Hand-over after the visit.

The customer sells teaching and light-automation equipment by catalogue to training labs, small workshops and event caterers. They want a six-axis collaborative robot arm with a two-finger gripper, on a wheeled pedestal. At events it serves beer: it takes a bottle, holds it under an opener on a separate table, pours and hands it over. In between it does ordinary handling. Volume is 3,000 a year.

**Work**
- 10 kg at the tool face, gripper included; reach 1,300 mm from the shoulder.
- Works across a counter 1,100 mm high.
- Every joint reaches 100°/s. Joints turn 300° each way; 140° will do at the elbow.
- Returns to the opener within 0.5 mm.
- Bottle: 33 cl long-neck, 61 mm across, 226 mm tall, 560 g full.

**Safety and surroundings**
- If power fails at standstill, the tool face may sink 50 mm at most. Each joint can then be freed by hand.
- It must not tip at full reach and load.
- Beer gets spilled: the arm is to be IP54.

**Size**
- Arm under 35 kg, so that two people can lift it. Everything together under 200 kg and under 950 mm wide on the floor.

**Must fit**
- Tool face ISO 9409-1-50-4-M6, with an eight-pole M8 socket giving 24 V, 0.6 A.
- Arm foot: four M8 screws and two 8 mm dowels on a 170 mm circle, for stands already in use.
- The pedestal carries the existing control box with pendant: 475 × 423 × 268 mm, 18.5 kg. It gives 48 V DC, 14 A without end and 28 A for 3 s. Average draw is to be about 350 W.

The customer builds precision machinery. Their tool room can't keep a separate set of tools for each of six axes. Bench fitters must be able to strip a joint down to its gear with hand tools and no heating.

## Design

**Ten kilos at 1.3 metres**

The outstretched arm sets the sizes. The load alone puts 10 × 9.81 × 1.30 = 128 N m on the shoulder. I estimate about 120 N m more from the arm's own weight, so I design for 250 N m and will measure it. The elbow sees 10 × 9.81 × 0.688 = 67 N m from the load and, with the forearm's weight, an estimated 110 N m.

Six different joints would need six sets of tools. One size throughout needs one set, but the large gear and motor weigh 3.9 kg against 0.85 kg for a small set. Three large wrists would add 9.2 kg at 1.18 m or more, about 106 N m, which takes the shoulder past its 330 N m peak. So I draw one module in three sizes: two large, one medium and three small.

Half a millimetre at 1,300 mm is 1.3 arc minutes. A planetary gear with 3 arc minutes of play would give 1.1 mm, so I buy strain wave gears, 101 to 1, each with a crossed roller bearing that carries the output. Frameless motors sit behind them:

| | Rated: motor × 101 × 0.8 | Peak allowed | Gear, average / peak |
|---|---|---|---|
| Large | 254 N m | 330 N m | 281 / 433 N m |
| Medium | 125 N m | 150 N m | 140 / 204 N m |
| Small | 33.9 N m | 56 N m | 51 / 70 N m |

The large joints turn at 120°/s, which is 2,020 rpm at a motor good for 2,050. The others turn at 180°/s, or 3,030 rpm. The shoulder has almost no continuous torque to spare at full stretch.

The links are 612 and 572.3 mm, and the 115.7 mm wrist step completes 1,300 mm. Their tubes are sized by stiffness. At 330 N m the upper tube, 100 × 5 mm and bored to a 4.25 mm wall at its ends, sees only 11 MPa, the forearm's at 150 N m 13 MPa; the cross pins' holes treble that, against a fatigue strength near 70 MPa. The load bends the upper tube enough to lower the tool by 0.3 mm; the forearm's 84 × 3 mm section in that place would give 0.8 mm.

**Housings, and seams that close from outside**

The year takes 18,000 housings. Milling them from solid turns most of the metal into chips. Pressure die casting suits thin, even walls, and these have screw bosses 9 to 13 mm wide. I choose gravity die castings in A356, heat treated, with drafted cores from the output, cap and port sides, then bored for gear, bearing and stator. The base and elbow piece are gravity die cast too, the elbow round a sand core. Caps are moulded ABS, and the arm tubes are extruded.

Between modules I want a smooth outside, so the screws must hide in the seam. A 16 mm M6 screw can't be put into a 6.5 mm gap. The ten screws therefore stand in the port beforehand, the next flange's keyholes pass over their heads, and a 12° twist brings them home for an open spanner. At about 9 kN each they hold 10 × 9,000 × 0.15 × 0.063 = 850 N m by friction. A PTFE ring and a stretched rubber band cover the gap. The band's lip seals on the face opposite, caps lie on foam gaskets, and an O-ring closes the gear.

**When the current fails**

Holding 250 N m takes 2.5 N m at the motor. A friction brake with 0.3 linings at 16.6 mm radius would need 250 N of spring, and a magnet strong enough to pull that off. I let a spring of 0.3 to 0.6 N lift a hardened pin into the path of a four-armed steel star instead; a small solenoid pushes it down.

Caught at speed, a rigid star would break something. Mine slips between friction washers at 2 × 0.3 × 390 N × 16.6 mm × 101 = 392 N m, against the large gear's 433 N m peak. Driven from the joint, the gear's own friction can raise that to 392 / 0.8 = 490 N m, so before release the wave springs must be weakened and the slip measured on each size of joint. The price is free travel: up to 90° at the motor, 0.9° at the joint. With shoulder, elbow and first wrist all falling, the tool face sinks (1.35 + 0.74 + 0.16) m × 0.0155 = 35 mm. The solenoid's rear button frees a joint by hand, but under a closed cap it would take a key and up to six screws to reach while someone may be pinned. So each cap has a push button over it: a rod under a rubber boot, glued into a well. A fingertip is up to 20 mm wide and couldn't follow a flush button into the boot, so the crown stands 4.5 mm above the boot's rim and the well is 22 mm wide. The crown ends 0.8 mm under the cap's top, where a flat thing leaning on the cap can't press it home. The rod hangs 1 mm clear of the risen solenoid button, or the boot could hold the weak spring down, and a push of 4 mm frees the joint. At full stretch the star leans on the pin with 2.5 N m / 53.5 mm = 47 N. With what the two ends of the pin's bore bear, friction of 0.15 makes the push 0.15 × (47 + 59 + 12) = 18 N, and the boot adds a little. The arm must be held meanwhile, since a freed joint drops.

**Wires through turning joints**

Slip rings would allow endless turning, which nobody asks for, and would add wearing contacts. I run the wires loose through a 10 mm tube inside each hollow shaft and let them twist. In the base, 360° over 167 mm is about 2,160°/m, against 2,990 for the AWG22 wire; in the wrists it is 3,060 against 3,440 for AWG24. Their twisting life is to be tested. To the elbow each pole is four such wires; beyond it the wires are fewer or thinner, behind fuses.

Each joint has its own drive board, with an optical encoder on the motor and a 19-bit magnetic one on the cable tube. One step of the latter is 0.016 mm at full reach. The magnet ring is set on a feeler gauge, so no other size enters its air gap.

**Holding a bottle by its lower end**

Sliding jaws need guides that beer would gum up. I use two parallelograms with 80 mm links on pins, driven by one lead screw. Its 390 N gives each jaw 195 × 15.1 / 75 = 39 N. Flat pads at a rubber friction of 0.5 would hold 39 N along the bottle. Vee jaws with 45° flanks press four pads at 28 N each, hold 55 N and centre the bottle. The screw locks itself, so the bottle stays gripped without power.

The shells are pressure die cast, since their walls are thin and even. Fingers are milled and link cheeks blanked. The gripper slides onto a tongue on the adapter and is held by two shoulder screws.

**A stand that stays down**

The mounting face is at 975 mm and the shoulder at 1,156 mm, just above the counter. The pedestal is laser-cut plate welded to a 100 mm square tube, about 130 kg, with an 820 mm floor plate on levelling castors. The nearer line of feet is 316 mm from the centre. With the load on, 187 × 9.81 × 0.316 = 580 N m holds it down against 250, a factor of 2.3. A 50 kg frame would hold only 332 N m and could go over when the shoulder brake slips at 392 or more.

**Assembly and service**

Each module is built on the bench: rear bearing and stator, gear and output flange, then from the cap end brake, rotor hub, plates and board. The hub is keyed and held by a nut, so it comes off without heat. Modules and tubes are then joined from the base outward, plugs passing through each port, and the caps, with boot and rod already glued in, the gripper and the control box follow.

**Against the brief**

- 10 kg: to be tested. The estimated 250 N m at 1,300 mm nearly uses up the 254 N m rated, and the wrists can hold the load 48 mm farther out, where lifting takes 255 N m. The motor's heating must be worked out over a work cycle, or a stronger one fitted.
- Reach 1,300 mm: met. Counter: met with the elbow raised, since the shoulder is at 1,156 mm.
- Speed: met, 120 and 180°/s. Travel: met by the joints themselves, 360° each way and 165° at the elbow; on the pedestal the shoulder misses it, even with the arm folded, since the elbow piece, centred 48 mm from the base's axis, strikes the column, and the elbow reaches 670 mm down while the shelf lies at 666 mm. The pedestal must leave that swing free, unless the buyer says it isn't needed there.
- Return within 0.5 mm: to be tested.
- Bottle: it fits the jaws, whose tips open to 118 mm. Levering the cap off, with the grip only 45 mm above the foot, is to be tested.
- Sinking: 35 mm by geometry, plus the pin's rise time; to be tested. Freeing by hand: met, with the push button in each cap.
- Tipping: met at rest, factor 2.3. A hard stop at full speed is to be tested.
- IP54: to be tested on the arm; missed by the gripper, which is open at its links. Before release its motor and board need a sealed chamber; the drag of a seal on the lead screw may cost some grip.
- Mass: met, arm 28.9 kg, total 178 kg. Width: met, 820 mm.
- Tool face, socket, foot and control box: met as given. Average draw of 350 W: to be tested. Shoulder and elbow can take 25 of the peak 28 A and a wrist 3.3 A more, so the controller must cap the sum.
- Tools and fitters: met, three housing sizes for six axes, stripped with hand tools.
- Working beside people: not shown. Contact forces must be measured against ISO/TS 15066, and speeds limited to suit.

Weak spots still open: the housings' bosses are about three times as thick as the walls that feed them, so I have chills set in the dies and the first castings of each size X-rayed. Like bus plugs on each drive board are told apart by place only, and need different keying. The gripper's links close to less than a finger's width, which is a pinch point. Before release the links need covers that keep fingers out over the whole stroke, and these may narrow the jaws' opening. The model still lacks these covers and the sealed chamber for the gripper's motor and board.

design.py (build123d, millimetres) builds the pieces and their assembly, and ends with product, the parts list, where each made piece names the folder of its shop programs. Its other words: bodies: what moves as one, the first standing still; joins: how the copies of a body hold; joints: a tree, each at 0 in the pose drawn; stops: copies that meet at the end of a range; loops: pins that close a linkage; couples: gears, screws, belts and cables; followers: pushed along until they touch; springs: their two ends; order: each copy with the way it comes from, and how far; show: about six seconds of the product at work; yearly: how many are made in a year; spec: the ratings, loads, sizes and flows of such a product; drives: what moves each axis; tools: tool points with their payload; harnesses: wires and cables with their ends, holds and runs, cut to length. Part 1 of 4:

FILE: design.py
"""Six-axis collaborative arm (10 kg, 1300 mm) with a two-finger gripper, on a wheeled pedestal."""
from collections import defaultdict
from dataclasses import dataclass
from functools import cache
from math import asin, cos, degrees, radians, sin, sqrt, tan

from build123d import *


# ---------------------------------------------------------------- axes and pose
MOUNT_Z = 975  # the arm's mounting face above the floor
SHOULDER_Z = 181  # axis 2 above the mounting face
UPPER_ARM = 612
ELBOW_STEP = 127.8  # the forearm's axis steps back from the upper arm's
FOREARM = 572.3
WRIST_STEP = 115.7  # from one wrist module's middle to the next
TOOL_STEP = 116.5  # axis 5 to the tool face
POSE = {"base": -14, "shoulder": 46.5, "elbow": -106, "wrist 1": 90, "wrist 2": 104, "wrist 3": -80}
TRAVEL = 360  # each way from the controller's zero
ELBOW_TRAVEL = 165  # the module turns 360 each way too, but beyond this the wrist meets the shoulder
RATIO = 101  # 200 and 202 teeth, flexspline held
EFFICIENCY = 0.8  # of the gears

# ---------------------------------------------------------------- common to all joints
PITCH = {2: 0.4, 2.5: 0.45, 3: 0.5, 4: 0.7, 5: 0.8, 6: 1, 8: 1.25}
CLEAR = {2.5: 2.9, 3: 3.4, 4: 4.5, 5: 5.5, 6: 6.6, 8: 8.5}
HEAD = {2.5: 4.5, 3: 5.5, 4: 7, 5: 8.5, 6: 10, 8: 13}  # ISO 4762
HEXAGON = {3: (5.5, 2, 7, 0.5), 4: (7, 2.8, 9, 0.8), 6: (10, 4, 12, 1.6)}  # ISO 4017 flats and height, ISO 7089 diameter and thickness
DRAFT = 1.2  # on the dies' cores
STOCK = 1  # on cast faces that are machined
FIT = 0.02  # a side, off pilots that slip in
BOND = 0.025  # a side, for retaining adhesive
PRESS, SLIP = 0.005, 0.005  # a side: each motor bearing has one ring pressed (N6 or k5) and one that slides (g6 or H6)
PIN_PRESS, RUN = 0.02, 0.05  # a reamed hole under a pin that is pressed in, and over one that slips or turns
LEAD = 0.5  # lead-in chamfers
SEAM_ANGLES = [a for a in range(30, 360, 30) if a != 180]  # ten screws; the alignment pin stands at 0
TWIST = 12  # from a keyhole's eye to its seat
PILOT_LENGTH = 2
PILOT_DEPTH = 2.5
ALIGN_D, ALIGN_LENGTH, ALIGN_DEPTH = 3, 8, 5.5
NECK_SCREW, NECK_SCREW_AT, NECK_SPOT, NECK_SPOT_DEPTH = (3, 4), 6, 6.5, 0.3  # the alignment screw beside a seam, and the flat under its head
NECK_THREAD = 4.8  # blind
RING_SEAT, RING_WALL, RING_SLIT, REBATE = 3, 1.4, 1.5, 1  # slide ring: its bore lies RING_SEAT under the housing's skin
BAND_WALL, BAND_GRIP, SEAM_PLAY = 1.8, 0.5, 0.2  # the band is stretched over its ring by BAND_GRIP a side
BAND_LIP, BAND_TIP, BAND_SQUEEZE = 1.5, (0.1, 0.5), 0.3  # its greased lip presses on the face across the gap, this far out from the band's bore
SPIGOT = 4  # of the output flange, in the gear
CORD = 1.5  # its O-ring
HAT = 3  # the flexspline's flange
GEAR_SCREWS = 12
TUBE_D, TUBE_BORE, TUBE_SEAT, TUBE_SPARE = 12, 10, 11.95, 1  # cable tube: its tight seat in the flange, its length beyond the encoder's ring
TUBE_BEARING, TUBE_BEARING_FLANGE = ("F6701", TUBE_D, 18, 4), (19.5, 0.8)  # in the mounting plate, under the encoder's ring
SLEEVE = 3.2  # wall round the stator and the rear bearing
PORT_WALL, RIB, POST, POST_THREAD = 3.2, 2.6, 7, 6.5
PIN_BOSS, PIN_BOSS_OFFSET, PIN_FACE = 12.5, 1, 12  # the brake pin's boss stands back from the stator, and runs out into the barrel's wall
WINDOW_W, WINDOW_FOOT = 15, -8  # cable window from the port into the barrel
SHAFT_D, SHAFT_BORE, SHAFT_THREAD, SHAFT_PITCH = 19, 13.5, 17, 1  # the input shaft under the rotor hub
KEY, KEY_LENGTH, KEY_SUNK, KEYWAY, KEY_AT = 3, 20, 1.8, 1.4, 14  # DIN 6885 3 x 3: depths in shaft and hub, its middle above the rear bearing
HUB_NUT_HEAD, HUB_NUT_T, HUB_NUT_LENGTH, SPANNER_HOLE, SPANNER_R = 29, 1, 6, 2, 10.5
BRAKE_SEAT, BRAKE_FLATS, BRAKE_FACE, BRAKE_RING = 30, 28, 36, 38
STAR_T, STAR_TIP, LINING_T, PRESSURE_T, SHIM_T = 1.5, 4, 0.5, 1, 0.2
WAVE_LEAF, WAVE_RISE, WAVE_TRAVEL, WAVE_FORCE, LINING_FRICTION = 0.4, 0.4, 1.3, 65, 0.3  # each three-wave leaf gives this force in N at 980 MPa
CIRCLIP_T, CIRCLIP_GROOVE, CIRCLIP_EDGE = 1.5, 28.6, 2.1  # DIN 471 30 x 1.5
PIN_D, PIN_PLAY, PIN_LENGTH, PIN_HEAD_D, PIN_HEAD, PIN_FILLET, PIN_STROKE = 6, 0.08, 21, 9, 3, 0.5, 3  # brake pin
PIN_BORE_DEPTH, PIN_POCKET_D, PIN_POCKET = PIN_LENGTH + 0.5, 3.5, 6.2  # the spring stands in a pocket of the stem
SPRING_D, SPRING_WIRE, SPRING_FITTED, SPRING_FREE, SPRING_COILS = 3.2, 0.25, 8, 14, 15  # 0.3 N with the pin up, 0.6 N down
SOLENOID_D, SOLENOID_LENGTH, SOLENOID_NOSE, SOLENOID_PITCH = 13, 20, 8, 0.75
RELEASE_WELL, RELEASE_HOLE, RELEASE_DEPTH, RELEASE_ROD, RELEASE_GAP = 22, 13.2, 6.5, 5, 1  # push button in the cap; its rod ends RELEASE_GAP over the risen plunger
RELEASE_BOOT, RELEASE_CROWN = 15.6, 4.5  # the crown stands higher over the boot's rim than its stroke of 4, so that a fingertip can follow it
DISC_D, DISC_BORE, DISC_T = 44, 25, 1  # motor encoder
READER, MOTOR_READER_AT, OUTPUT_READER_R, OUTPUT_READER_T = (8, 12), (-19, 0), 13, 3
OUTPUT_READERS = [(side * OUTPUT_READER_R, 0) for side in (-1, 1)]  # opposed, so that a sideways shift of the ring drops out of their mean
MAGNET_D, MAGNET_GAP, MAGNET_T, MAGNET_HUB, MAGNET_SCREW, MAGNET_SCREW_Z = 30, 0.5, 6, 18, (2, 3), 3.5  # output encoder
PLATE_T, BOARD_T, WIRE_PLATE_T, BOARD_LIFT = 3, 1.6, 1.5, 6
BOARD_BORE, GROMMET_SEAT, WIRE_SLOT = 15, 9, 5.5
BOARD_PIN, BOARD_PIN_LENGTH, BOARD_PIN_ANGLE, BOARD_PIN_SLOT = 2, 12, 70, 0.6  # two dowels in the mounting plate locate the board, by a hole and a slot
DECK_PLAY = 0.2  # the mounting plate centres itself by its bearing on the cable tube before the standoffs clamp it
PRELOAD_T = 1  # fitted height of the front bearing's wave spring
LEAD_NOTCH, PORT_GROMMET_SEAT = 7, 7.5  # for the motor's leads and the bus wires
CLIP_W, CLIP_T, CLIP_HOLE, CLIP_END, CLIP_SCREW, CLIP_THREAD = 10, 1.2, 10, 15, (4, 8), 7  # P-clips for the bus
GASKET_T, GASKET_SQUEEZE = 3, 1  # closed-cell foam
CAP_WALL, CAP_LIP, CAP_RECESS, CAP_FLOOR = 2.2, 3, 6.6, 2.6
CAP_ROWS = [(0, 0), (0.06, 0.3), (0.15, 0.58), (0.3, 0.8), (0.52, 0.93), (0.76, 0.98), (1, 1)]  # shares of the shoulder's width and of the height

UP = (Align.CENTER, Align.CENTER, Align.MIN)
DOWN = (Align.CENTER, Align.CENTER, Align.MAX)
CUT = Mode.SUBTRACT


@dataclass(frozen=True)
class Joint:
    """One size of joint module. Its origin is where the port's axis (+x) meets its own; the cap lies toward +z, the output toward -z."""

    name: str
    r: float  # the barrel's radius
    port: float  # to the port's face
    out: float  # to the output flange's face
    top: float  # to the cap's top
    top_slope: float
    rim_slope: float
    shoulder: float  # width of the cap's rounded shoulder
    post_r: float
    post_angles: tuple
    plate: float  # the flange's thickness at the keyholes
    gap: float  # room for the hexagon heads, under the band
    seam_screw: tuple  # thread, length
    seam_r: float
    pilot: float  # radius of the flange's pilot in the port
    wall: float
    web: float  # cross wall behind the gear
    hub: float  # the flange's face to the gear
    gear: tuple  # size, diameter, length, width of the bearing's outer ring, width of the teeth
    gear_screw: tuple  # thread, length, radius, first angle
    output_screw: tuple  # thread, length, radius, count
    spigot: float  # radius of the flange's spigot in the gear
    bearing: tuple  # name, bore, diameter, width
    motor: tuple  # diameter, stack, length over the windings, stator's bore, rotor's bore
    brake: tuple  # the pin's radius and angle
    star_form: tuple  # radius of the brake star's ring, width of its arms at the root, radius between them
    leaves: int  # of the brake's wave spring
    preload: float  # N on the motor bearings, more than the wave generator's thrust
    standoffs: tuple  # board to wire plate, wire plate to cap
    peak: float  # N m, as the controller limits it
    speed: float

    rim = property(lambda j: j.r - 1)  # radius of ports and flanges
    mouth = property(lambda j: j.plate + j.gap - j.out)
    gear_face = property(lambda j: j.hub - j.out)
    seat = property(lambda j: j.gear_face + j.gear[2])
    floor = property(lambda j: j.seat + j.web)
    bearing_top = property(lambda j: j.floor - 2)
    pocket = property(lambda j: j.bearing[2] / 2 - PRESS)
    overhang = property(lambda j: (j.motor[2] - j.motor[1]) / 2)
    stack = property(lambda j: j.floor + 1 + j.overhang)
    stack_top = property(lambda j: j.stack + j.motor[1])
    coil_top = property(lambda j: j.stack_top + j.overhang)
    star = property(lambda j: j.coil_top + PIN_HEAD + 0.5)
    wave_height = property(lambda j: j.leaves * WAVE_LEAF + WAVE_RISE)
    brake_seat = property(lambda j: j.star - LINING_T - PRESSURE_T - j.wave_height - SHIM_T)
    circlip = property(lambda j: j.star + STAR_T + LINING_T + PRESSURE_T)
    disc = property(lambda j: j.circlip + CIRCLIP_T + CIRCLIP_EDGE)
    nut_floor = property(lambda j: j.disc + DISC_T - HUB_NUT_LENGTH - 0.5)
    deck = property(lambda j: j.disc + DISC_T + HUB_NUT_T + 0.9)  # the mounting plate's underside
    board = property(lambda j: j.deck + PLATE_T + BOARD_LIFT)
    board_top = property(lambda j: j.board + BOARD_T)
    magnet = property(lambda j: j.board_top + OUTPUT_READER_T + MAGNET_GAP)
    wire_plate = property(lambda j: j.board_top + j.standoffs[0])
    cap_seat = property(lambda j: j.wire_plate + WIRE_PLATE_T + j.standoffs[1])
    release = property(lambda j: j.top - lean(j.pin_at[0], j.top_slope) - RELEASE_DEPTH)  # the ledge in the cap's well, under the push button's boot
    tube_length = property(lambda j: round(j.magnet + MAGNET_T + TUBE_SPARE + j.out + 1, 1))
    deck_r = property(lambda j: j.r - 4.5)
    deck_flat = property(lambda j: j.r - 14)  # the board stops short of the cable window
    bus_at = property(lambda j: (j.deck_flat + 4.5, 0))
    lead_angle = property(lambda j: 360 - j.brake[1])  # where the motor's leads pass plate and board
    posts = property(lambda j: [polar(j.post_r, a) for a in j.post_angles])
    board_pins = property(lambda j: [polar(j.post_r, side * BOARD_PIN_ANGLE) for side in (1, -1)])
    pin_at = property(lambda j: polar(*j.brake))
    pin_face = property(lambda j: [j.brake[1] + side * degrees(PIN_BOSS / 2 / j.brake[0]) for side in (-1, 1)])  # the angles between which its boss is faced
    gear_holes = property(lambda j: circle_of(j.gear_screw[2], GEAR_SCREWS, j.gear_screw[3]))
    output_holes = property(lambda j: circle_of(*j.output_screw[2:]))
    seam_holes = property(lambda j: [polar(j.seam_r, a) for a in SEAM_ANGLES])
    seam_depth = property(lambda j: j.seam_screw[1] - j.plate + 1)  # of the port's threads
    eye = property(lambda j: HEXAGON[j.seam_screw[0]][2] + 0.6)  # of a keyhole


LARGE = Joint("Large", r=75, port=86, out=90, top=90, top_slope=5, rim_slope=15, shoulder=17, post_r=65, post_angles=(30, 90, 150, 210, 270, 330),
              plate=5, gap=6.5, seam_screw=(6, 16), seam_r=63, pilot=57, wall=4.4, web=5.5, hub=14,
              gear=(32, 142, 46, 24, 11), gear_screw=(5, 35, 66, 15), output_screw=(5, 20, 48, 12), spigot=41.5,
              bearing=(6005, 25, 47, 12), motor=(94, 26, 34, 68, 56), brake=(53.5, 120), star_form=(22, 12, 8), leaves=6, preload=220,
              standoffs=(30, 10), peak=330, speed=120)
MEDIUM = Joint("Medium", r=58, port=68, out=68, top=69, top_slope=4, rim_slope=13, shoulder=14, post_r=49, post_angles=(45, 135, 225, 315),
               plate=4, gap=5, seam_screw=(4, 12), seam_r=47, pilot=42, wall=4, web=4.5, hub=9,
               gear=(25, 110, 38, 20, 9), gear_screw=(4, 30, 51, 0), output_screw=(4, 12, 36, 12), spigot=32.5,
               bearing=(6805, 25, 37, 7), motor=(76, 20, 28, 55, 44), brake=(44.5, 105), star_form=(21, 12, 8), leaves=3, preload=130,
              standoffs=(15, 6), peak=150, speed=180)
SMALL = Joint("Small", r=44, port=54.4, out=61.3, top=59, top_slope=0, rim_slope=15, shoulder=13, post_r=35.5, post_angles=(60, 180, 300),
              plate=3, gap=4.3, seam_screw=(3, 10), seam_r=36, pilot=32, wall=3.8, web=4.5, hub=8,
              gear=(17, 80, 30.5, 16, 7), gear_screw=(3, 25, 37, 15), output_screw=(3, 12, 26, 8), spigot=22.5,
              bearing=(6804, 20, 32, 7), motor=(50, 14, 22, 35, 26), brake=(31.5, 120), star_form=(20, 8, 4), leaves=1, preload=80,
              standoffs=(15, 6), peak=56, speed=180)

BUS_VOLTS = 48
BOX_AMPS, BOX_PEAK = 14, 28  # without end, and for 3 s, in which a large joint makes a whole turn
MOTORS = {LARGE: (3.15, 8, 2050, 16), MEDIUM: (1.55, 4.2, 3050, 12), SMALL: (0.42, 1.2, 3800, 4.4)}  # rated and peak N m, rpm, A
FUSES = {MEDIUM: 8, SMALL: 6.3}  # A, slow, where the bus leaves the board on thinner wire
SOLENOID_OHMS = 18
GEARS = {LARGE: (281, 433), MEDIUM: (140, 204), SMALL: (51, 70)}  # N m that they bear on average and at starts and stops
SOCKET_NAMES = ("shaft power", "shaft data", "port power", "port data", "motor", "brake")
SOCKETS = {j: dict(zip(SOCKET_NAMES, places)) for j, places in (  # on the drive boards
    (LARGE, ((22, 38), (-40, 0), (46, -6), (50, 12), (-15, -49), (-41, 46))),
    (MEDIUM, ((36, -19), (36, 19), (37, -5), (38, 7), (4, -43), (9, 45))),
    (SMALL, ((28, -17), (28, 17), (24.5, -4.5), (25, 7), (0, -32), (2, 33))))}
BUS_CLIPS = {LARGE: (4, 32, -90), MEDIUM: (3, 25, 0)}  # bore, radius and angle of the clips on the base's and the elbow's output flange
PEG_D, MEGA_FIT_PEG = 3, (3, 8.05)  # Molex Mega-Fit, from the middle of the large motors' socket

# ---------------------------------------------------------------- base, tubes, elbow piece, tool flange
BASE_D, BASE_FOOT, BASE_NECK, BASE_WALL, BASE_LID = 190, 14, 10, 4, 10
BASE_HEIGHT = SHOULDER_Z - LARGE.out
BASE_PCD, BASE_BOLT, BASE_POCKET, BASE_DOWEL, BASE_DOWEL_DEPTH = 170, 8, 16, 8, 9
SOCKET_Z, SOCKET_FACE, SOCKET_THREAD, SOCKET_PITCH, SOCKET_PAD = 34, 94, 20, 1.5, 30  # the arm's socket, at the back
ELBOW_BEND = ELBOW_STEP - MEDIUM.out
ELBOW_WALL, ELBOW_BOSS = 3.5, 12.8
UPPER_TUBE, FORE_TUBE = (100, 5), (84, 3)  # diameter, and wall
COLLAR_LAP, COLLAR_WALL, COLLAR_BOND, TUBE_STOCK = 40, 2.5, 0.1, 0.75  # bonded into the tube's ends, which are bored out by TUBE_STOCK a side
CROSS_PIN, CROSS_PIN_LENGTH, CROSS_PIN_AT = 5, 8, 15  # clocks each collar in its tube, so that axes 2, 3 and 4 are parallel
MARK_D, MARK_DEPTH, MARK_AT = 3, 0.6, 3  # drilled zero marks, this far from a collar's band


@dataclass(frozen=True)
class Collar:
    """A tube's end piece: the joint that it meets, its tube, the length of its full round, its length to the tube, the angle of cross pin and zero mark."""

    joint: Joint
    tube: tuple
    land: float
    length: float
    angle: float


SHOULDER_COLLAR = Collar(LARGE, UPPER_TUBE, 26, 62, 180)
ELBOW_COLLAR = Collar(MEDIUM, UPPER_TUBE, 20, 40, 180)
FOREARM_COLLAR = Collar(MEDIUM, FORE_TUBE, 26, 54, 135)
WRIST_COLLAR = Collar(SMALL, FORE_TUBE, 13, 18, 225)
UPPER_LENGTH = UPPER_ARM - LARGE.port - MEDIUM.port - SHOULDER_COLLAR.length - ELBOW_COLLAR.length
FORE_LENGTH = FOREARM - MEDIUM.port - SMALL.port - FOREARM_COLLAR.length - WRIST_COLLAR.length

TOOL_LENGTH = TOOL_STEP - SMALL.out
TOOL_BOSS, TOOL_BOSS_H, TOOL_RECESS, TOOL_RECESS_H, TOOL_PCD, TOOL_SCREW, TOOL_PIN = 63, 6.5, 31.5, 6.2, 50, 6, 6  # ISO 9409-1-50-4-M6
TOOL_THREAD, TOOL_PIN_DEPTH = 8, 6
TOOL_WELL, TOOL_WELL_H = 30, 9  # the recess goes on, a step narrower, so that the vent lies clear of a tool's spigot
TOOL_ROOM, TOOL_BOARD_D, TOOL_BOARD_LIFT = 41, 60, 3
TOOL_BOARD_SOCKETS = {"power": (-22, -2), "data": (-22, 6), "tool": (23, 0)}  # the board's x points to the tool socket
TIE_AT, TIE_SLOT, TIE_BRIDGE = (8, 0), (4, 1.6), 4  # the bus is tied down through two slots of the board
TOOL_SOCKET_Z, TOOL_SOCKET_ANGLE, TOOL_SOCKET, TOOL_SPOT, TOOL_SPOT_DEPTH = -17, -45, 8, 12, 0.5
TOOL_SOCKET_IN, TOOL_SOCKET_OUT, TOOL_NUT = 6, 9, (10, 2.5)  # the barrel's length each side of the spot face; its lock nut's flats and height
TOOL_SOCKET_MOUTH, TOOL_KEY, TOOL_KEY_ANGLE = (6, 5), 1, 70  # IEC 61076-2-104; the key is turned to where the angled plug points at the gripper's grommet
TOOL_MARKS, TOOL_MARK_ANGLE = (-7, -13), 15
VENT_THREAD, VENT_LENGTH, VENT_HEAD, VENT_HEAD_T = 6, 6, 11, 1.6  # the plug in the middle of the well


# ---------------------------------------------------------------- helpers
def polar(r, angle):
    return (r * cos(radians(angle)), r * sin(radians(angle)))


def circle_of(r, count, first=0):
    return [polar(r, first + 360 * k / count) for k in range(count)]


def at_height(points, z):
    return [(x, y, z) for x, y in points]


def lean(length, draft=DRAFT):
    return abs(length) * tan(radians(draft))


def outline(*corners, plane=Plane.XY):
    """A polygon; a corner (u, v, chamfer, size) or (u, v, fillet, size) is broken."""
    area = sum(a[0] * b[1] - b[0] * a[1] for a, b in zip(corners, corners[1:] + corners[:1]))
    with BuildSketch(plane) as shape:
        Polygon(*[c[:2] for c in corners[:: 1 if area > 0 else -1]], align=None)
        for u, v, how, size in (c for c in corners if len(c) > 2):
            how(shape.vertices().sort_by_distance((u, v, 0))[0], size)
    return shape.sketch


def half_section(*corners):
    """Half the section of a round piece, in (r, z)."""
    return outline(*corners, plane=Plane.XZ)


def turned(half):
    with BuildPart() as piece:
        revolve(half, Axis.Z)
    return piece.part


def ring(bore, d, z0, z1):
    return turned(half_section((bore / 2, z0), (d / 2, z0), (d / 2, z1), (bore / 2, z1)))


def drafted(d, tip, root, reach=0.0, draft=DRAFT):
    """A pin that is d wide at height tip and grows toward root; with reach, a rib that runs so far along +x."""
    with BuildPart() as pin:
        for z, width in ((tip, d), (root, d + 2 * lean(tip - root, draft))):
            with BuildSketch(Plane.XY.offset(z)):
                with Locations((reach / 2, 0)):
                    SlotCenterToCenter(reach, width) if reach else Circle(width / 2)
        loft(ruled=True)
    return pin.part


def drill_depth(d, thread):
    return thread + 2 * PITCH[d]


def tapped(d, thread):
    """The room of a blind thread under z = 0, with its core hole."""
    core, deep = (d - PITCH[d]) / 2, drill_depth(d, thread)
    return turned(half_section((0, 0), (d / 2, 0), (d / 2, -thread), (core, -thread), (core, -deep), (0, -deep - 0.6 * core)))


def reamed(d, depth, run_out=1):
    """The room of a blind reamed hole under z = 0, with the drill's run-out."""
    core = round(d) / 2 - 0.1
    return turned(half_section((0, 0), (d / 2, 0), (d / 2, -depth), (core, -depth), (core, -depth - run_out), (0, -depth - run_out - 0.6 * core)))


def radial(r, angle, z):
    """A frame on a cylinder's skin, whose z points outward."""
    return Rot(0, 0, angle) * Pos(r, 0, z) * Rot(0, 90, 0)


def zero_mark():
    return turned(half_section((0, 0), (MARK_D / 2, 0), (MARK_D / 2, -MARK_DEPTH), (0, -MARK_DEPTH - 0.3 * MARK_D)))


def neck_screw_at(j):
    return Pos(j.port - NECK_SCREW_AT, 0, j.rim - NECK_SPOT_DEPTH)


def port_frame(j):
    """A seam's frame: on the port's face, z out of the port, x toward the alignment pin."""
    return Pos(j.port, 0, 0) * Rot(0, 90, 0)


@cache
def port_cuts(j):
    """What is machined from a port, in the seam's frame: face, pilot bore, ten threads and the pin's hole."""
    with BuildPart() as cuts:
        revolve(half_section((0, -PILOT_DEPTH), (j.pilot, -PILOT_DEPTH), (j.pilot, -LEAD), (j.pilot + LEAD, 0), (j.r, 0), (j.r, 2 * STOCK), (0, 2 * STOCK)), Axis.Z)
        with Locations(*j.seam_holes):
            add(tapped(j.seam_screw[0], j.seam_depth))
        with Locations((j.seam_r, 0)):
            add(reamed(ALIGN_D - PIN_PRESS, ALIGN_DEPTH))
    return cuts.part


def port_boss(j, depth):
    """A screw boss along a port's wall, in the seam's frame."""
    width = 2 * (j.seam_r - j.pilot) + 1
    return Pos(j.seam_r, 0, 0) * drafted(width, 2 * STOCK, -depth, reach=j.r - j.seam_r)


# ---------------------------------------------------------------- joint housing
def slanted(z, slope):
    """A plane through height z on the axis that rises toward the port."""
    return Plane((0, 0, z), x_dir=(cos(radians(slope)), 0, sin(radians(slope))), z_dir=(-sin(radians(slope)), 0, cos(radians(slope))))


def rim_height(j):
    return j.r + 1 - lean(j.r, j.rim_slope)


def port_neck(j):
    """The side port, and the blend by which it flows into the barrel: narrow in the crotches, wide on the flanks."""
    rows = []
    for angle in range(0, 360, 8):
        z, y = polar(j.rim, angle)
        up, side = polar(1, angle)
        spread = (2.5 * (1 + up) + min(-j.mouth - j.rim - 0.5, 7) * (1 - up)) / 2 + 0.2 * j.r * side**2
        flank = (j.rim + 0.3) * side
        rows.append((Vector(sqrt((j.port - 2) ** 2 - y**2), y, z), Vector(sqrt(j.r**2 - y**2), y, z), Vector(sqrt((j.r - 0.3) ** 2 - flank**2), flank, (j.rim + spread) * up)))

    def loop(points):
        return Wire([Edge.make_spline(points, periodic=True, parameters=list(range(len(points) + 1)))])

    blend = [loop([(1 - t) ** 2 * start + 2 * t * (1 - t) * crease + t**2 * end for start, crease, end in rows]) for t in (0, 0.25, 0.5, 0.75, 1)]
    face = loop([Vector(j.port + STOCK, start.Y, start.Z) for start, _, _ in rows])
    root = loop([Vector(0, 0.8 * end.Y, end.Z) for _, _, end in rows])
    sides = [Shell.make_loft([face, blend[0]], True), Shell.make_loft(blend), Shell.make_loft([blend[-1], root], True)]
    return Solid(Shell([Face(face), *[f for side in sides for f in side.faces()], Face(root)])).fix()


@cache
def housing_skin(j):
    with BuildPart() as skin:
        with Locations((0, 0, j.mouth - STOCK)):
            Cylinder(j.r, 3 * j.r, align=UP, rotation=(0, 0, 180))
        add(port_neck(j))
        split(bisect_by=slanted(rim_height(j) + STOCK, j.rim_slope), keep=Keep.BOTTOM)
    return skin.part


def seat_width(j):
    return j.gear[1] / 2 - j.pilot + 2


@cache
def gear_room(j):
    """As cast, from the output end: the gear's bore and seat, and the rear bearing's hub."""
    bore, pocket, far = j.gear[1] / 2 - STOCK, j.bearing[2] / 2 - STOCK, j.mouth - 30
    hub, nose, inner = j.bearing[2] / 2 + SLEEVE, j.bearing_top - j.bearing[3], j.gear[1] / 2 - seat_width(j)
    return turned(half_section((0, far), (bore + lean(j.mouth - far), far), (bore - lean(j.seat - j.mouth), j.seat - STOCK), (inner, j.seat - STOCK), (inner - 1.5, j.seat + 1), (hub + 0.4, j.seat + 1, fillet, 0.8),
                          (hub, nose), (pocket, nose), (pocket - 0.3, j.bearing_top - STOCK), (pocket - 0.9, j.bearing_top - STOCK), (pocket - 1, j.floor), (0, j.floor)))


@cache
def motor_room(j):
    """As cast, from the cap end: round the stator's sleeve, the brake pin's boss, the posts and the gear screws' bosses."""
    inner, far, stator = j.r - j.wall, j.r + 30, j.motor[0] / 2
    with BuildPart() as room:
        revolve(half_section((0, j.floor), (stator - STOCK - lean(j.stack_top - j.floor), j.floor), (stator - STOCK, j.stack_top), (stator + SLEEVE, j.stack_top),
                        (stator + SLEEVE + lean(j.stack_top - j.floor), j.floor, fillet, 1.5), (inner, j.floor, fillet, 1.5), (inner + lean(far - j.floor, 1), far), (0, far)), Axis.Z)
        with Locations(*[Rot(0, 0, a) * Pos(j.post_r, 0, 0) for a in j.post_angles]):
            add(drafted(POST, j.deck + STOCK, j.seat, reach=POST, draft=1), mode=CUT)
        with PolarLocations(j.gear_screw[2], GEAR_SCREWS, j.gear_screw[3]):
            add(drafted(2 * j.gear_screw[0] + 1, j.floor + 4.5, j.seat, reach=POST, draft=3), mode=CUT)
        with Locations(Rot(0, 0, j.brake[1]) * Pos(j.brake[0] + PIN_BOSS_OFFSET, 0, 0)):
            add(drafted(PIN_BOSS, j.coil_top + STOCK, j.seat, reach=j.r - j.brake[0], draft=1), mode=CUT)
    return room.part


@cache
def port_room(j):
    """As cast, from the port: between the screw bosses and their ribs, and the cable window into the barrel."""
    inner, rib_top, window = j.rim - PORT_WALL, -PILOT_DEPTH - 1, j.rim - 8 - WINDOW_FOOT - WINDOW_W
    toward_cap = Rot(0, 0, 180) * Pos(WINDOW_FOOT + WINDOW_W / 2, 0, 0)
    with BuildPart() as room:
        with Locations(port_frame(j)):
            add(drafted(2 * (inner - lean(j.port)), -j.port, 30))
            with Locations(*[Rot(0, 0, a) for a in (0, *SEAM_ANGLES)]):
                add(port_boss(j, j.port), mode=CUT)
            with Locations(*[Rot(0, 0, a) * Pos(WINDOW_W / 2, 0, 0) for a in range(-120, 121, 30)]):
                add(drafted(RIB, rib_top - 0.5, -j.port, reach=j.seam_r - WINDOW_W / 2), mode=CUT)
            with Locations(toward_cap):
                add(drafted(WINDOW_W + 2 * RIB + 1, rib_top, -j.port, reach=j.r), mode=CUT)
        Cylinder(j.r, 4 * j.r, rotation=(0, 0, 180), mode=CUT)
        with Locations(port_frame(j) * toward_cap):
            add(drafted(WINDOW_W, j.r - j.wall - 3 - j.port, 0, reach=window))
        add(motor_room(j), mode=CUT)
    return room.part


def make_housing(j):
    stator, pocket, nose = j.motor[0] / 2 + BOND, j.pocket, j.bearing_top - j.bearing[3]
    with BuildPart() as housing:
        add(housing_skin(j))
        for room in (gear_room(j), motor_room(j), port_room(j)):
            add(room, mode=CUT)
        inner, bore = j.gear[1] / 2 - seat_width(j) - 2, j.gear[1] / 2
        revolve(half_section((inner, j.seat), (bore, j.seat), (bore, j.mouth + LEAD), (bore + LEAD, j.mouth), (j.r + 3, j.mouth), (j.r + 3, j.mouth - 2 * STOCK), (inner, j.mouth - 2 * STOCK)), Axis.Z, mode=CUT)  # gear seat
        revolve(half_section((0, j.bearing_top), (pocket, j.bearing_top), (pocket, nose + LEAD), (pocket + LEAD + 1, nose - 1), (0, nose - 1)), Axis.Z, mode=CUT)  # rear bearing
        revolve(half_section((0, j.stack), (stator, j.stack), (stator, j.stack_top - LEAD), (stator + 2 * LEAD, j.stack_top + LEAD), (0, j.stack_top + LEAD)), Axis.Z, mode=CUT)  # stator
        with Locations((0, 0, j.deck)):
            Cylinder(j.deck_r + DECK_PLAY, 2 * STOCK, align=UP, mode=CUT)  # mounting plate
        split(bisect_by=slanted(rim_height(j), j.rim_slope), keep=Keep.BOTTOM)  # gasket
        with Locations(*at_height(j.gear_holes, j.seat)):
            Cylinder(j.gear_screw[0] / 2, j.web + 5, align=UP, mode=CUT)
        with Locations(*at_height(j.posts, j.deck)):
            add(tapped(3, POST_THREAD), mode=CUT)
        with BuildSketch(Plane.XY.offset(j.coil_top)):
            SlotArc(Edge.make_circle(j.brake[0], start_angle=j.pin_face[0], end_angle=j.pin_face[1]), PIN_FACE)
        extrude(amount=2 * STOCK, dir=(0, 0, 1), mode=CUT)
        with Locations((*j.pin_at, j.coil_top)):
            add(reamed(PIN_D, PIN_BORE_DEPTH, 0.5), mode=CUT)
            Cone(PIN_D / 2 - 0.1, PIN_D / 2 + PIN_FILLET, PIN_FILLET + 0.1, align=DOWN, mode=CUT)
        with Locations(port_frame(j)):
            add(port_cuts(j), mode=CUT)
        with Locations(neck_screw_at(j)):
            with Locations((-NECK_SPOT / 2, 0, 0)):
                Box(j.r, j.r, j.r, align=(Align.MIN, Align.CENTER, Align.MIN), mode=CUT)  # flat on the neck's crown
            add(tapped(NECK_SCREW[0], NECK_THREAD), mode=CUT)
    return housing.part


# ---------------------------------------------------------------- cap and gasket
def cap_foot(j):
    return rim_height(j) + (GASKET_T - GASKET_SQUEEZE) / cos(radians(j.rim_slope))


def slanted_loft(rows, ruled=False):
    """Through rings (radius, height on the axis, slope) that are round as seen along z."""
    with BuildPart() as body:
        for r, z, slope in rows:
            with BuildSketch(slanted(z, slope)):
                Ellipse(r / cos(radians(slope)) + 1e-4, r)
        loft(ruled=ruled)
    return body.part


def cap_dome(j, wall=0.0, below=0.0):
    """The cap's outer body, or what lies a wall inside it."""
    foot = cap_foot(j) - below
    return slanted_loft([(j.r + 0.3 - wall - (j.shoulder - wall) * inward, foot + (j.top - wall - foot) * rise, j.rim_slope + (j.top_slope - j.rim_slope) * rise) for inward, rise in CAP_ROWS])


@cache
def cap_skin(j):
    with BuildPart() as skin:
        add(cap_dome(j, below=-1))
        add(slanted_loft([(j.r + 1, cap_foot(j), j.rim_slope), (j.r + 1, cap_foot(j) + CAP_LIP, j.rim_slope)], ruled=True))
        with Locations(*j.posts):
            add(drafted(CAP_RECESS, j.cap_seat + CAP_FLOOR, j.top + 10), mode=CUT)
        with Locations(j.pin_at):
            add(drafted(RELEASE_WELL, j.release, j.top + 10), mode=CUT)
    return skin.part


@cache
def cap_room(j):
    with BuildPart() as room:
        add(cap_dome(j, CAP_WALL, below=1))
        with Locations(*[Rot(0, 0, a) * Pos(j.post_r, 0, 0) for a in j.post_angles]):
            add(drafted(CAP_RECESS + 3, j.cap_seat, j.top + 10, reach=10), mode=CUT)
            add(drafted(CLEAR[3], j.cap_seat + CAP_FLOOR, j.cap_seat - 0.2))
        with Locations(j.pin_at):
            add(drafted(RELEASE_WELL + 2 * CAP_WALL, j.release - CAP_WALL, j.top + 10), mode=CUT)
            add(drafted(RELEASE_HOLE, j.release, j.release - CAP_WALL - 0.2))
    return room.part


def make_cap(j):
    with BuildPart() as cap:
        add(cap_skin(j))
        add(cap_room(j), mode=CUT)
    return cap.part


def make_release_boot():
    """z = 0 is the ledge that it is glued to. Its fold rolls, so that the button goes down 4 without stretching and comes back."""
    hole, edge, button, wall, fold, thick = RELEASE_HOLE / 2 - 0.2, RELEASE_BOOT / 2, 4.6, 0.6, 2.5, 1.2
    pocket, crown = RELEASE_ROD / 2 + BOND, RELEASE_CROWN + thick
    return turned(half_section((0, RELEASE_CROWN), (pocket, RELEASE_CROWN), (pocket, 0), (button - wall, 0), (button - wall, -fold), (hole, -fold), (hole, 0), (edge, 0), (edge, thick), (hole - wall, thick),
                               (hole - wall, wall - fold), (button, wall - fold), (button, crown, fillet, 1), (0, crown)))


def make_release_rod(j):
    """Glued into the boot's crown; pressed, it pushes the solenoid's plunger home."""
    foot = j.deck + PLATE_T + SOLENOID_LENGTH + 0.5 + PIN_STROKE + RELEASE_GAP - j.release
    return turned(half_section((0, foot), (RELEASE_ROD / 2, foot, chamfer, 0.5), (RELEASE_ROD / 2, RELEASE_CROWN), (0, RELEASE_CROWN)))


def gasket_edge(j, inset):
    with BuildSketch() as edge:
        Ellipse((j.r - inset) / cos(radians(j.rim_slope)), j.r - inset)
    return edge.sketch


def make_gasket(j):
    with BuildPart() as gasket:
        extrude(gasket_edge(j, -0.2), GASKET_T)
        extrude(gasket_edge(j, 2.9), GASKET_T, mode=CUT)
    return gasket.part


# ---------------------------------------------------------------- seams: flanges, collars, rings
def keyhole_plate(j):
    """Corners of a flange's section, from its pilot round the plate to the neck behind the screw heads."""
    seat = j.r - RING_SEAT
    return [(j.pilot - FIT, -PILOT_LENGTH, chamfer, LEAD), (j.pilot - FIT, 0), (j.rim, 0, chamfer, 0.3), (j.rim, j.plate - REBATE), (seat, j.plate - REBATE), (seat, j.plate), (j.pilot - 1, j.plate)]


def keyholes(j):
    """Ten keyholes for the hexagon screws, and the slot whose end clocks the seam on its pin."""
    with BuildSketch(Plane.XY.offset(-PILOT_LENGTH)) as holes:
        for angle in (0, *SEAM_ANGLES):
            SlotArc(Edge.make_circle(j.seam_r, start_angle=angle, end_angle=angle + TWIST), CLEAR[j.seam_screw[0]] if angle else ALIGN_D + 0.1)
        with Locations(*[polar(j.seam_r, a + TWIST) for a in SEAM_ANGLES]):
            Circle(j.eye / 2)
    return holes.sketch


def output_flange_section(j):
    end, pocket, spigot = j.hub + SPIGOT, j.bearing[2] / 2 + SLIP, j.spigot - FIT  # the front bearing floats on its wave spring
    floor, groove = end - j.bearing[3] - PRELOAD_T, j.spigot - 0.8 * CORD
    return half_section((TUBE_BORE / 2, -PILOT_LENGTH, fillet, 0.8), *keyhole_plate(j), (j.pilot - 1, j.hub, chamfer, 0.3), (spigot, j.hub), (spigot, j.hub + 0.8), (groove, j.hub + 0.8),
                   (groove, j.hub + 2.8), (spigot, j.hub + 2.8), (spigot, end, chamfer, LEAD), (pocket, end, chamfer, LEAD), (pocket, floor),
                   (TUBE_SEAT / 2, floor, chamfer, 0.3), (TUBE_SEAT / 2, -1), (TUBE_BORE / 2, -1))


def output_screw_seat(j):
    return j.output_screw[0] + 0.3 - PILOT_LENGTH


def clip_at(j):
    _, r, angle = BUS_CLIPS[j]
    return Rot(0, 0, angle + 90) * Pos(0, -r, -PILOT_LENGTH) * Rot(180, 0, 0)


def make_output_flange(j):
    d = j.output_screw[0]
    with BuildPart() as flange:
        revolve(output_flange_section(j), Axis.Z)
        extrude(keyholes(j), PILOT_LENGTH + j.plate + 0.1, dir=(0, 0, 1), mode=CUT)
        with Locations(*at_height(j.output_holes, output_screw_seat(j))):
            Cylinder(CLEAR[d] / 2, j.hub, align=UP, mode=CUT)
            Cylinder(HEAD[d] / 2 + 0.25, j.hub, align=DOWN, mode=CUT)
        if j in BUS_CLIPS:
            with Locations(clip_at(j) * Pos(CLIP_HOLE, 0, 0)):
                add(tapped(CLIP_SCREW[0], CLIP_THREAD), mode=CUT)
    return flange.part


def tube_seat(tube):
    """The radius of a tube's bored ends."""
    return tube[0] / 2 - tube[1] + TUBE_STOCK


def collar_bores(c):
    """Radii at the flange and in the tube."""
    return c.joint.pilot - 4.5, tube_seat(c.tube) - COLLAR_BOND - COLLAR_WALL


def cross_pin_at(c):
    return radial(c.tube[0] / 2, c.angle, c.length + CROSS_PIN_AT)


def collar_mark_at(c):
    return radial(c.joint.r, c.angle, c.joint.plate + c.joint.gap + MARK_AT)


def collar_section(c):
    """The face behind the screw heads is as wide as a housing's, and takes the band's lip."""
    j, outer, (neck, far) = c.joint, c.tube[0] / 2, collar_bores(c)
    lap, end, behind = tube_seat(c.tube) - COLLAR_BOND, c.length + COLLAR_LAP, j.plate + j.gap
    knee = c.land + 0.5 * (c.length - c.land)
    bore = [(far, knee + 4), (neck, behind + 4)]
    return half_section((neck, -PILOT_LENGTH, chamfer, LEAD), *keyhole_plate(j), (j.pilot - 1, behind), (j.r, behind), (j.r, c.land, fillet, 4), (outer, knee, fillet, 0.7 * (c.length - c.land)),
                   (outer, c.length), (lap, c.length), (lap, end, chamfer, 1), (far, end, chamfer, LEAD), *bore)


def make_collar(c):
    with BuildPart() as collar:
        revolve(collar_section(c), Axis.Z)
        extrude(keyholes(c.joint), PILOT_LENGTH + c.joint.plate + 0.1, dir=(0, 0, 1), mode=CUT)
        with Locations(cross_pin_at(c)):
            Cylinder((CROSS_PIN - PIN_PRESS) / 2, 2 * CROSS_PIN_LENGTH, align=DOWN, mode=CUT)
        with Locations(collar_mark_at(c)):
            add(zero_mark(), mode=CUT)
    return collar.part


def arm_tube_section(tube, length):
    outer, inner, seat, deep = tube[0] / 2, tube[0] / 2 - tube[1], tube_seat(tube), COLLAR_LAP + 1
    return half_section((seat, 0, chamfer, LEAD), (outer, 0), (outer, length), (seat, length, chamfer, LEAD), (seat, length - deep), (inner, length - deep), (inner, deep), (seat, deep))


def tube_pin_holes(tube, length):
    return [radial(tube[0] / 2, 0, z) for z in (CROSS_PIN_AT, length - CROSS_PIN_AT)]


def make_arm_tube(tube, length):
    with BuildPart() as arm:
        revolve(arm_tube_section(tube, length), Axis.Z)
        with Locations(*tube_pin_holes(tube, length)):
            Cylinder((CROSS_PIN + RUN) / 2, 2 * CROSS_PIN_LENGTH, mode=CUT)
    return arm.part


def seam_width(j):
    return j.gap + REBATE - SEAM_PLAY


def slide_ring_section(j):
    bore = j.r - RING_SEAT
    return half_section((bore, 0), (bore + RING_WALL, 0), (bore + RING_WALL, seam_width(j)), (bore, seam_width(j)))


def make_slide_ring(j):
    with BuildPart() as slide:
        revolve(slide_ring_section(j), Axis.Z)
        with Locations((j.r, 0, 0)):
            Box(20, RING_SLIT, 40, mode=CUT)  # it is sprung over the seam once the screws are tight
    return slide.part


def make_band(j):
    """As moulded. Stretched onto its ring, the lip's tip lies 1.1 to 1.5 inside the edge of the face that it seals on."""
    seat, tip = j.r - RING_SEAT + RING_WALL, seam_width(j) + SEAM_PLAY + BAND_SQUEEZE
    inner, outer = seat - BAND_GRIP, seat + BAND_WALL
    return turned(half_section((inner, 0), (outer, 0), (outer, tip - BAND_LIP), (inner + BAND_TIP[1], tip), (inner + BAND_TIP[0], tip), (inner, tip - BAND_LIP)))


# ---------------------------------------------------------------- inside a joint
def cable_tube_section(j, stock=0.0):
    outer, inner = TUBE_D / 2 - SLIP + stock, TUBE_BORE / 2
    return half_section((inner, 0, chamfer, 0.3), (outer, 0, chamfer, 0.3 + stock), (outer, j.tube_length, chamfer, 0.3 + stock), (inner, j.tube_length, chamfer, 0.3))


def make_cable_tube(j):
    return turned(cable_tube_section(j))


def rotor_hub_section(j):
    bore, nose, rotor, seat = SHAFT_D / 2, j.bearing[1] / 2 + 1.9, j.motor[4] / 2 - BOND, BRAKE_SEAT / 2 - BOND
    collar, groove, flank = max(BRAKE_FACE, j.motor[4] + 4) / 2, CIRCLIP_GROOVE / 2, j.circlip + CIRCLIP_T  # the circlip bears on this flank
    return half_section((bore, j.bearing_top, chamfer, 0.3), (nose, j.bearing_top), (nose, j.stack - 2), (rotor, j.stack - 2, chamfer, LEAD), (rotor, j.stack_top + 2), (collar, j.stack_top + 2),
                   (collar, j.brake_seat, chamfer, 0.3), (seat, j.brake_seat), (seat, j.circlip - 0.1), (groove, j.circlip - 0.1), (groove, flank), (seat, flank),
                   (seat, j.disc, chamfer, 0.3), (DISC_BORE / 2, j.disc, chamfer, 0.3), (DISC_BORE / 2, j.nut_floor), (bore, j.nut_floor))


def make_rotor_hub(j):
    with BuildPart() as hub:
        revolve(rotor_hub_section(j), Axis.Z)
        with BuildSketch(Plane.XY.offset(j.brake_seat + SHIM_T)):  # flats that drive the pressure rings
            with GridLocations(0, BRAKE_FLATS + 4, 1, 2):
                Rectangle(BRAKE_SEAT, 4)
        extrude(amount=j.disc - j.brake_seat, mode=CUT)
        with BuildSketch(Plane.XY.offset(j.bearing_top)):
            Rectangle(SHAFT_D / 2 + KEYWAY, KEY + FIT, align=(Align.MIN, Align.CENTER))
        extrude(amount=j.disc - j.bearing_top, mode=CUT)
    return hub.part


def hub_nut_section(bore=SHAFT_THREAD):
    sleeve = DISC_BORE / 2 - FIT / 2
    return half_section((bore / 2, -HUB_NUT_LENGTH), (sleeve, -HUB_NUT_LENGTH, chamfer, 0.3), (sleeve, 0), (HUB_NUT_HEAD / 2, 0), (HUB_NUT_HEAD / 2, HUB_NUT_T), (bore / 2, HUB_NUT_T))


def make_hub_nut():
    """Its sleeve centres the encoder's disc in the hub; its head clamps disc, hub and the rear bearing's inner ring against the shaft's shoulder."""
    with BuildPart() as nut:
        revolve(hub_nut_section(), Axis.Z)
        with PolarLocations(SPANNER_R, 2):
            Hole(SPANNER_HOLE / 2)
    return nut.part


def make_pressure_ring():
    with BuildPart() as pressure:
        with BuildSketch():
            Circle(BRAKE_RING / 2)
        extrude(amount=PRESSURE_T)
        with BuildSketch():
            Circle(BRAKE_SEAT / 2 + 0.1)
            Rectangle(BRAKE_RING, BRAKE_FLATS + 0.2, mode=Mode.INTERSECT)
        extrude(amount=PRESSURE_T, mode=CUT)
    return pressure.part


def make_lining():
    """One on each face of the star. The joints slip at 393, 196 and 65 N m: over 1.5 times the outstretched load, and under the gears' peaks."""
    return ring(BRAKE_SEAT + 0.3, BRAKE_FACE, 0, LINING_T)


def make_brake_star(j):
    """Four light, springy arms, whose tips meet the pin's head when it rises: at full speed the blow is 0.5 J and 1.7 kN at most."""
    (hub, root, blend), tip = j.star_form, j.brake[0] - 2
    with BuildPart() as star:
        with BuildSketch() as shape:
            Circle(hub)
            with PolarLocations(0, 4):
                add(outline((hub - 2, -root / 2), (tip, -STAR_TIP / 2), (tip, STAR_TIP / 2), (hub - 2, root / 2)))
            fillet(shape.vertices().sort_by_distance((0, 0, 0))[:8], blend)
            Circle(BRAKE_SEAT / 2 + 0.1, mode=CUT)
        extrude(amount=STAR_T)
    return star.part


def brake_pin_section(stock=0.0):
    stem, pocket, seat = (PIN_D - PIN_PLAY) / 2 + stock, PIN_POCKET_D / 2, PIN_POCKET - PIN_LENGTH
    return half_section((0, seat + 0.6 * pocket), (pocket, seat), (pocket, -PIN_LENGTH), (stem, -PIN_LENGTH, chamfer, 0.2), (stem, 0, fillet, PIN_FILLET),
                        (PIN_HEAD_D / 2, 0), (PIN_HEAD_D / 2, PIN_HEAD), (0, PIN_HEAD))


def make_brake_pin():
    """Raised, it is guided over 17.3: the star's blow presses 94 MPa on the bore's mouth, half of what A356-T6 yields at."""
    return turned(brake_pin_section())


def make_brake_spring():
    return ring(SPRING_D - 2 * SPRING_WIRE, SPRING_D, 0, SPRING_FITTED)


def deck_outline(j):
    """Of the mounting plate and the board: a notch for the motor's leads, holes for the standoffs."""
    with BuildSketch() as deck:
        Circle(j.deck_r)
        with Locations(polar(j.deck_r, j.lead_angle)):
            Circle(LEAD_NOTCH, mode=CUT)
        with Locations(*j.posts):
            Circle(CLEAR[3] / 2, mode=CUT)
    return deck.sketch


def make_mounting_plate(j):
    with BuildPart() as plate:
        extrude(deck_outline(j), PLATE_T)
        with BuildSketch():
            Circle(TUBE_BEARING[2] / 2 - PRESS)
            with Locations(*j.board_pins):
                Circle((BOARD_PIN - PIN_PRESS) / 2)
            with Locations(j.pin_at):
                Circle(SOLENOID_NOSE / 2)
            with Locations(MOTOR_READER_AT):
                RectangleRounded(READER[0] + 2, READER[1] + 2, 1.5)
            with Locations(j.bus_at):
                Circle(PORT_GROMMET_SEAT / 2)
                Rectangle(j.r, WIRE_SLOT, align=(Align.MIN, Align.CENTER))  # the plugs come in through the port's window, over the plate, and the wires drop in here
        extrude(amount=PLATE_T, mode=CUT)
    return plate.part


def socket_pegs(j):
    (x, y), (u, v) = SOCKETS[j]["motor"], MEGA_FIT_PEG
    return [(x + u, y + side * v) for side in (1, -1) if j is LARGE]


def make_drive_board(j):
    with BuildPart() as board:
        extrude(deck_outline(j), BOARD_T)
        with BuildSketch():
            Circle(BOARD_BORE / 2)
            with Locations(polar(j.brake[0] + 15, j.brake[1])):
                SlotCenterToCenter(30, SOLENOID_D + 2, rotation=j.brake[1])
            with Locations((j.deck_flat + 10, 0)):
                RectangleRounded(20, 20, 3)
            with Locations(j.board_pins[0]):
                Circle((BOARD_PIN + RUN) / 2)
            with Locations(j.board_pins[1]):
                SlotCenterToCenter(BOARD_PIN_SLOT, BOARD_PIN + RUN, rotation=90)
            for peg in socket_pegs(j):
                with Locations(peg):
                    Circle(PEG_D / 2)
        extrude(amount=BOARD_T, mode=CUT)
    return board.part


def make_wire_plate(j):
    with BuildPart() as plate:
        with BuildSketch():
            Circle(0.38 * j.r)
            for angle in j.post_angles:
                with Locations(polar(j.post_r / 2, angle)):
                    SlotCenterToCenter(j.post_r, 7, rotation=angle)
            if j is LARGE:  # an eye guides its long release rod
                with Locations(polar(j.brake[0] / 2, j.brake[1])):
                    SlotCenterToCenter(j.brake[0], RELEASE_ROD + 5, rotation=j.brake[1])
                with Locations(j.pin_at):
                    Circle(RELEASE_ROD / 2 + 0.5, mode=CUT)
            Circle(GROMMET_SEAT / 2, mode=CUT)
            Rectangle(j.r, WIRE_SLOT, align=(Align.MIN, Align.CENTER), mode=CUT)  # the plate comes off the wires for a change of board
            with Locations(*j.posts):
                Circle(CLEAR[3] / 2, mode=CUT)
        extrude(amount=WIRE_PLATE_T)
    return plate.part


def raceway(j, play=0.0):
    """The crossed rollers' track between the gear's two rings."""
    r, z, half = j.pilot - 0.8, j.seat - HAT - j.gear[3] / 2, j.gear[3] / 6 - play
    return half_section((r - half, z), (r, z - half), (r + half, z), (r, z + half))


def make_crossed_rollers(j):
    return turned(raceway(j, 0.05))


def make_gear_outer_ring(j):
    with BuildPart() as outer:
        add(ring(2 * j.pilot - 1.2, j.gear[1] - 2 * FIT, j.seat - HAT - j.gear[3], j.seat - HAT))
        revolve(raceway(j), Axis.Z, mode=CUT)
        with Locations(*j.gear_holes):
            Hole(CLEAR[j.gear_screw[0]] / 2)
    return outer.part

def make_flexspline(j):
    teeth, outer = j.spigot - 1, j.gear[1] / 2 - FIT
    with BuildPart() as hat:
        revolve(half_section((teeth - 0.6, j.gear_face + 5), (teeth, j.gear_face + 5), (teeth, j.seat - 1.6), (j.pilot - 0.6, j.seat - 1.6), (j.pilot - 0.6, j.seat - HAT), (outer, j.seat - HAT),
                        (outer, j.seat, chamfer, LEAD), (j.pilot - 0.6, j.seat), (j.pilot - 0.6, j.seat - 1), (teeth - 0.6, j.seat - 1)), Axis.Z)
        with Locations(*j.gear_holes):
            Hole(CLEAR[j.gear_screw[0]] / 2)
    return hat.part


def make_circular_spline(j):
    """The gear's output: the rigid toothed ring, in one with the crossed roller bearing's inner ring."""
    z, back = j.gear_face, j.seat - HAT - 0.5
    with BuildPart() as spline:
        revolve(half_section((j.spigot, z, chamfer, LEAD), (j.pilot - 1, z), (j.pilot - 1, back), (j.spigot + 1, back), (j.spigot + 1, z + 5 + j.gear[4]), (j.spigot - 0.8, z + 5 + j.gear[4]),
                        (j.spigot - 0.8, z + 5), (j.spigot, z + 5)), Axis.Z)
        revolve(raceway(j), Axis.Z, mode=CUT)
        with Locations(*at_height(j.output_holes, z)):
            Cylinder(j.output_screw[0] / 2, 2.4 * j.output_screw[0], align=UP, mode=CUT)
    return spline.part


def key_at(j):
    return radial(SHAFT_D / 2 - KEY_SUNK, 0, j.bearing_top + KEY_AT)


def make_key():
    with BuildPart() as key:
        with BuildSketch():
            SlotOverall(KEY_LENGTH, KEY)
        extrude(amount=KEY)
    return key.part


def make_wave_generator(j):
    journal, z, cam, rear = j.bearing[1] / 2, j.gear_face + SPIGOT, j.spigot - 1.8, j.bearing_top - j.bearing[3]
    seat, end = SHAFT_D / 2 - FIT / 2, j.disc + DISC_T
    with BuildPart() as shaft:
        revolve(half_section((journal - 3, z - j.bearing[3]), (journal + PRESS, z - j.bearing[3], chamfer, LEAD), (journal + PRESS, z), (journal + 1.5, z), (journal + 1.5, z + 1), (cam, z + 1),
                        (cam, z + 1 + j.gear[4]), (journal + 1.5, z + 1 + j.gear[4]), (journal + 1.5, rear), (journal - SLIP, rear), (journal - SLIP, j.bearing_top - 0.5, chamfer, 0.3),
                        (seat, j.bearing_top - 0.5), (seat, j.nut_floor - 1.5, chamfer, LEAD), (SHAFT_THREAD / 2, j.nut_floor - 1.5), (SHAFT_THREAD / 2, end, chamfer, LEAD),
                        (SHAFT_BORE / 2, end), (SHAFT_BORE / 2, rear), (journal - 3, rear)), Axis.Z)
        with Locations(key_at(j)):
            add(make_key(), mode=CUT)
    return shaft.part


def make_bearing_ring(bearing, outer, flange=None):
    _, bore, d, width = bearing
    between = bore + 0.32 * (d - bore)
    with BuildPart() as race:
        add(ring(between + 0.1, d, 0, width) if outer else ring(bore, between, 0, width))
        if flange:
            add(ring(d, flange[0], width - flange[1], width))
        with Locations((0, 0, width / 2)):
            Torus(between / 2, width / 5 + FIT * outer, mode=CUT if outer else Mode.ADD)
    return race.part


def o_ring_bore(j):
    return 2 * (j.spigot - CORD)


def make_gear_seal(j):
    with BuildPart() as seal:
        Torus((o_ring_bore(j) + CORD) / 2, CORD / 2)
    return seal.part


def make_stator(j):
    d, stack, _, bore, _ = j.motor
    with BuildPart() as stator:
        add(ring(bore, d, 0, stack))
        with PolarLocations(bore / 2, 18):
            Box(2.4, 1.2, stack, align=UP, mode=CUT)  # slot mouths
    return stator.part


def make_windings(j):
    d, stack, _, bore, _ = j.motor
    with BuildPart() as windings:
        for z in (-j.overhang, stack):
            add(ring(bore + 3, d - 5, z, z + j.overhang))
        with Locations((0, 0, -j.overhang), (0, 0, stack + j.overhang)):
            with PolarLocations((d + bore) / 4, 18, 10):
                Box(d - bore, 1, 1.5 * j.overhang, mode=CUT)  # between the coils
    return windings.part


def make_rotor(j):
    _, stack, _, stator_bore, bore = j.motor
    with BuildPart() as rotor:
        add(ring(bore, stator_bore - 1.2, -2, stack + 2))
        with PolarLocations(stator_bore / 2, 20):
            Box(5, 0.5, 4 * stack, mode=CUT)  # between the magnets
    return rotor.part


def make_wave_washer(j):
    return ring(BRAKE_SEAT + 0.5, BRAKE_RING, 0, j.wave_height)


def make_bearing_spring(j):
    return ring(j.bearing[2] - 6, j.bearing[2] - 0.6, 0, PRELOAD_T)


def make_shim():
    return ring(BRAKE_SEAT + 0.1, BRAKE_RING, 0, SHIM_T)


def make_circlip():
    with BuildPart() as clip:
        add(ring(CIRCLIP_GROOVE, BRAKE_FACE, 0, CIRCLIP_T))
        with Locations((BRAKE_SEAT / 2, 0, 0)):
            Box(12, 3, 10, mode=CUT)
        with Locations(polar(16.4, 13), polar(16.4, -13)):
            Hole(1)
    return clip.part


def make_solenoid():
    """Tubular, pushing; z = 0 is the shoulder of its threaded nose."""
    return turned(half_section((1.05, -PLATE_T), (SOLENOID_NOSE / 2, -PLATE_T), (SOLENOID_NOSE / 2, 0), (SOLENOID_D / 2, 0), (SOLENOID_D / 2, SOLENOID_LENGTH, chamfer, LEAD), (1.55, SOLENOID_LENGTH),
                          (1.55, 15 + PIN_STROKE), (3.05, 15 + PIN_STROKE), (3.05, 5), (1.05, 5)))


def make_plunger():
    """Drawn pulled in. Its rod rests on the brake pin; its other end is the button that frees the joint by hand."""
    tip = SMALL.coil_top + PIN_HEAD - SMALL.deck - PLATE_T
    return turned(half_section((0, tip), (1, tip), (1, 5), (3, 5), (3, 15), (1.5, 15), (1.5, SOLENOID_LENGTH + 0.5), (0, SOLENOID_LENGTH + 0.5)))


def make_encoder_disc():
    return ring(DISC_BORE, DISC_D, 0, DISC_T)


def make_motor_reader():
    with BuildPart() as reader:
        Box(*READER, SMALL.board - SMALL.disc - DISC_T - 1, align=DOWN)
    return reader.part


def make_magnet_ring():
    """It slides down the cable tube onto a feeler gauge that lies on the readers, and is locked there: no size of the joint enters the air gap."""
    with BuildPart() as magnet:
        add(ring(TUBE_D, MAGNET_D, 0, 2))
        add(ring(TUBE_D, MAGNET_HUB, 0, MAGNET_T))
        with Locations(Location((0, 0, MAGNET_SCREW_Z), (0, 90, 0))):
            Cylinder(MAGNET_SCREW[0] / 2, MAGNET_HUB, align=UP, mode=CUT)
    return magnet.part


def make_output_reader():
    with BuildPart() as reader:
        Box(*READER, OUTPUT_READER_T, align=UP)
    return reader.part


def make_bus_clip(bore):
    """Drawn shut: its legs lie on z = 0 toward +x, the wires run along y."""
    loop = bore / 2 + CLIP_T
    with BuildPart() as clip:
        with BuildSketch(Plane.XZ):
            Rectangle(CLIP_END, 2 * CLIP_T, align=(Align.MIN, Align.MIN))
            with Locations((0, loop)):
                Circle(loop)
                Circle(bore / 2, mode=CUT)
        extrude(amount=CLIP_W / 2, both=True)
        fillet(clip.edges().filter_by(Axis.Z).group_by(Axis.X)[-1], 4)
        with Locations((CLIP_HOLE, 0)):
            Hole(CLEAR[CLIP_SCREW[0]] / 2)
    return clip.part


def make_grommet(bore, seat, wall, slit=False):
    lip = seat / 2 + 1.5
    with BuildPart() as grommet:
        revolve(half_section((bore / 2, -1.5), (lip, -1.5, fillet, 1), (lip, 0), (seat / 2, 0), (seat / 2, wall), (lip, wall), (lip, wall + 1.5, fillet, 1), (bore / 2, wall + 1.5)), Axis.Z)
        if slit:
            Box(seat, 0.1, 2 * (wall + 2), align=(Align.MAX, Align.CENTER, Align.CENTER), mode=CUT)
    return grommet.part


# ---------------------------------------------------------------- base
BASE_BOLTS = circle_of(BASE_PCD / 2, 4, 45)
BASE_DOWELS = circle_of(BASE_PCD / 2, 2)
BASE_SOCKET = Pos(0, SOCKET_FACE, SOCKET_Z) * Rot(-90, 0, 0)


@cache
def base_skin():
    with BuildPart() as skin:
        revolve(half_section((0, -STOCK), (BASE_D / 2, -STOCK), (BASE_D / 2 - 0.4, BASE_FOOT, fillet, 20), (LARGE.rim + 0.3, BASE_HEIGHT - BASE_NECK, fillet, 40), (LARGE.rim, BASE_HEIGHT + STOCK), (0, BASE_HEIGHT + STOCK)), Axis.Z)
        with BuildSketch(Plane.XY.offset(-STOCK)):  # the socket's pad
            with Locations((0, SOCKET_FACE + STOCK - 15)):
                RectangleRounded(SOCKET_PAD + 2, 32, 4)
        with BuildSketch(Plane.XY.offset(SOCKET_Z + SOCKET_PAD / 2)):
            with Locations((0, SOCKET_FACE + STOCK - 15)):
                RectangleRounded(SOCKET_PAD, 30.4, 4)
        loft(ruled=True)
        with PolarLocations(BASE_PCD / 2, 4, 45):
            add(drafted(BASE_POCKET, BASE_FOOT, BASE_HEIGHT, reach=15), mode=CUT)
    return skin.part
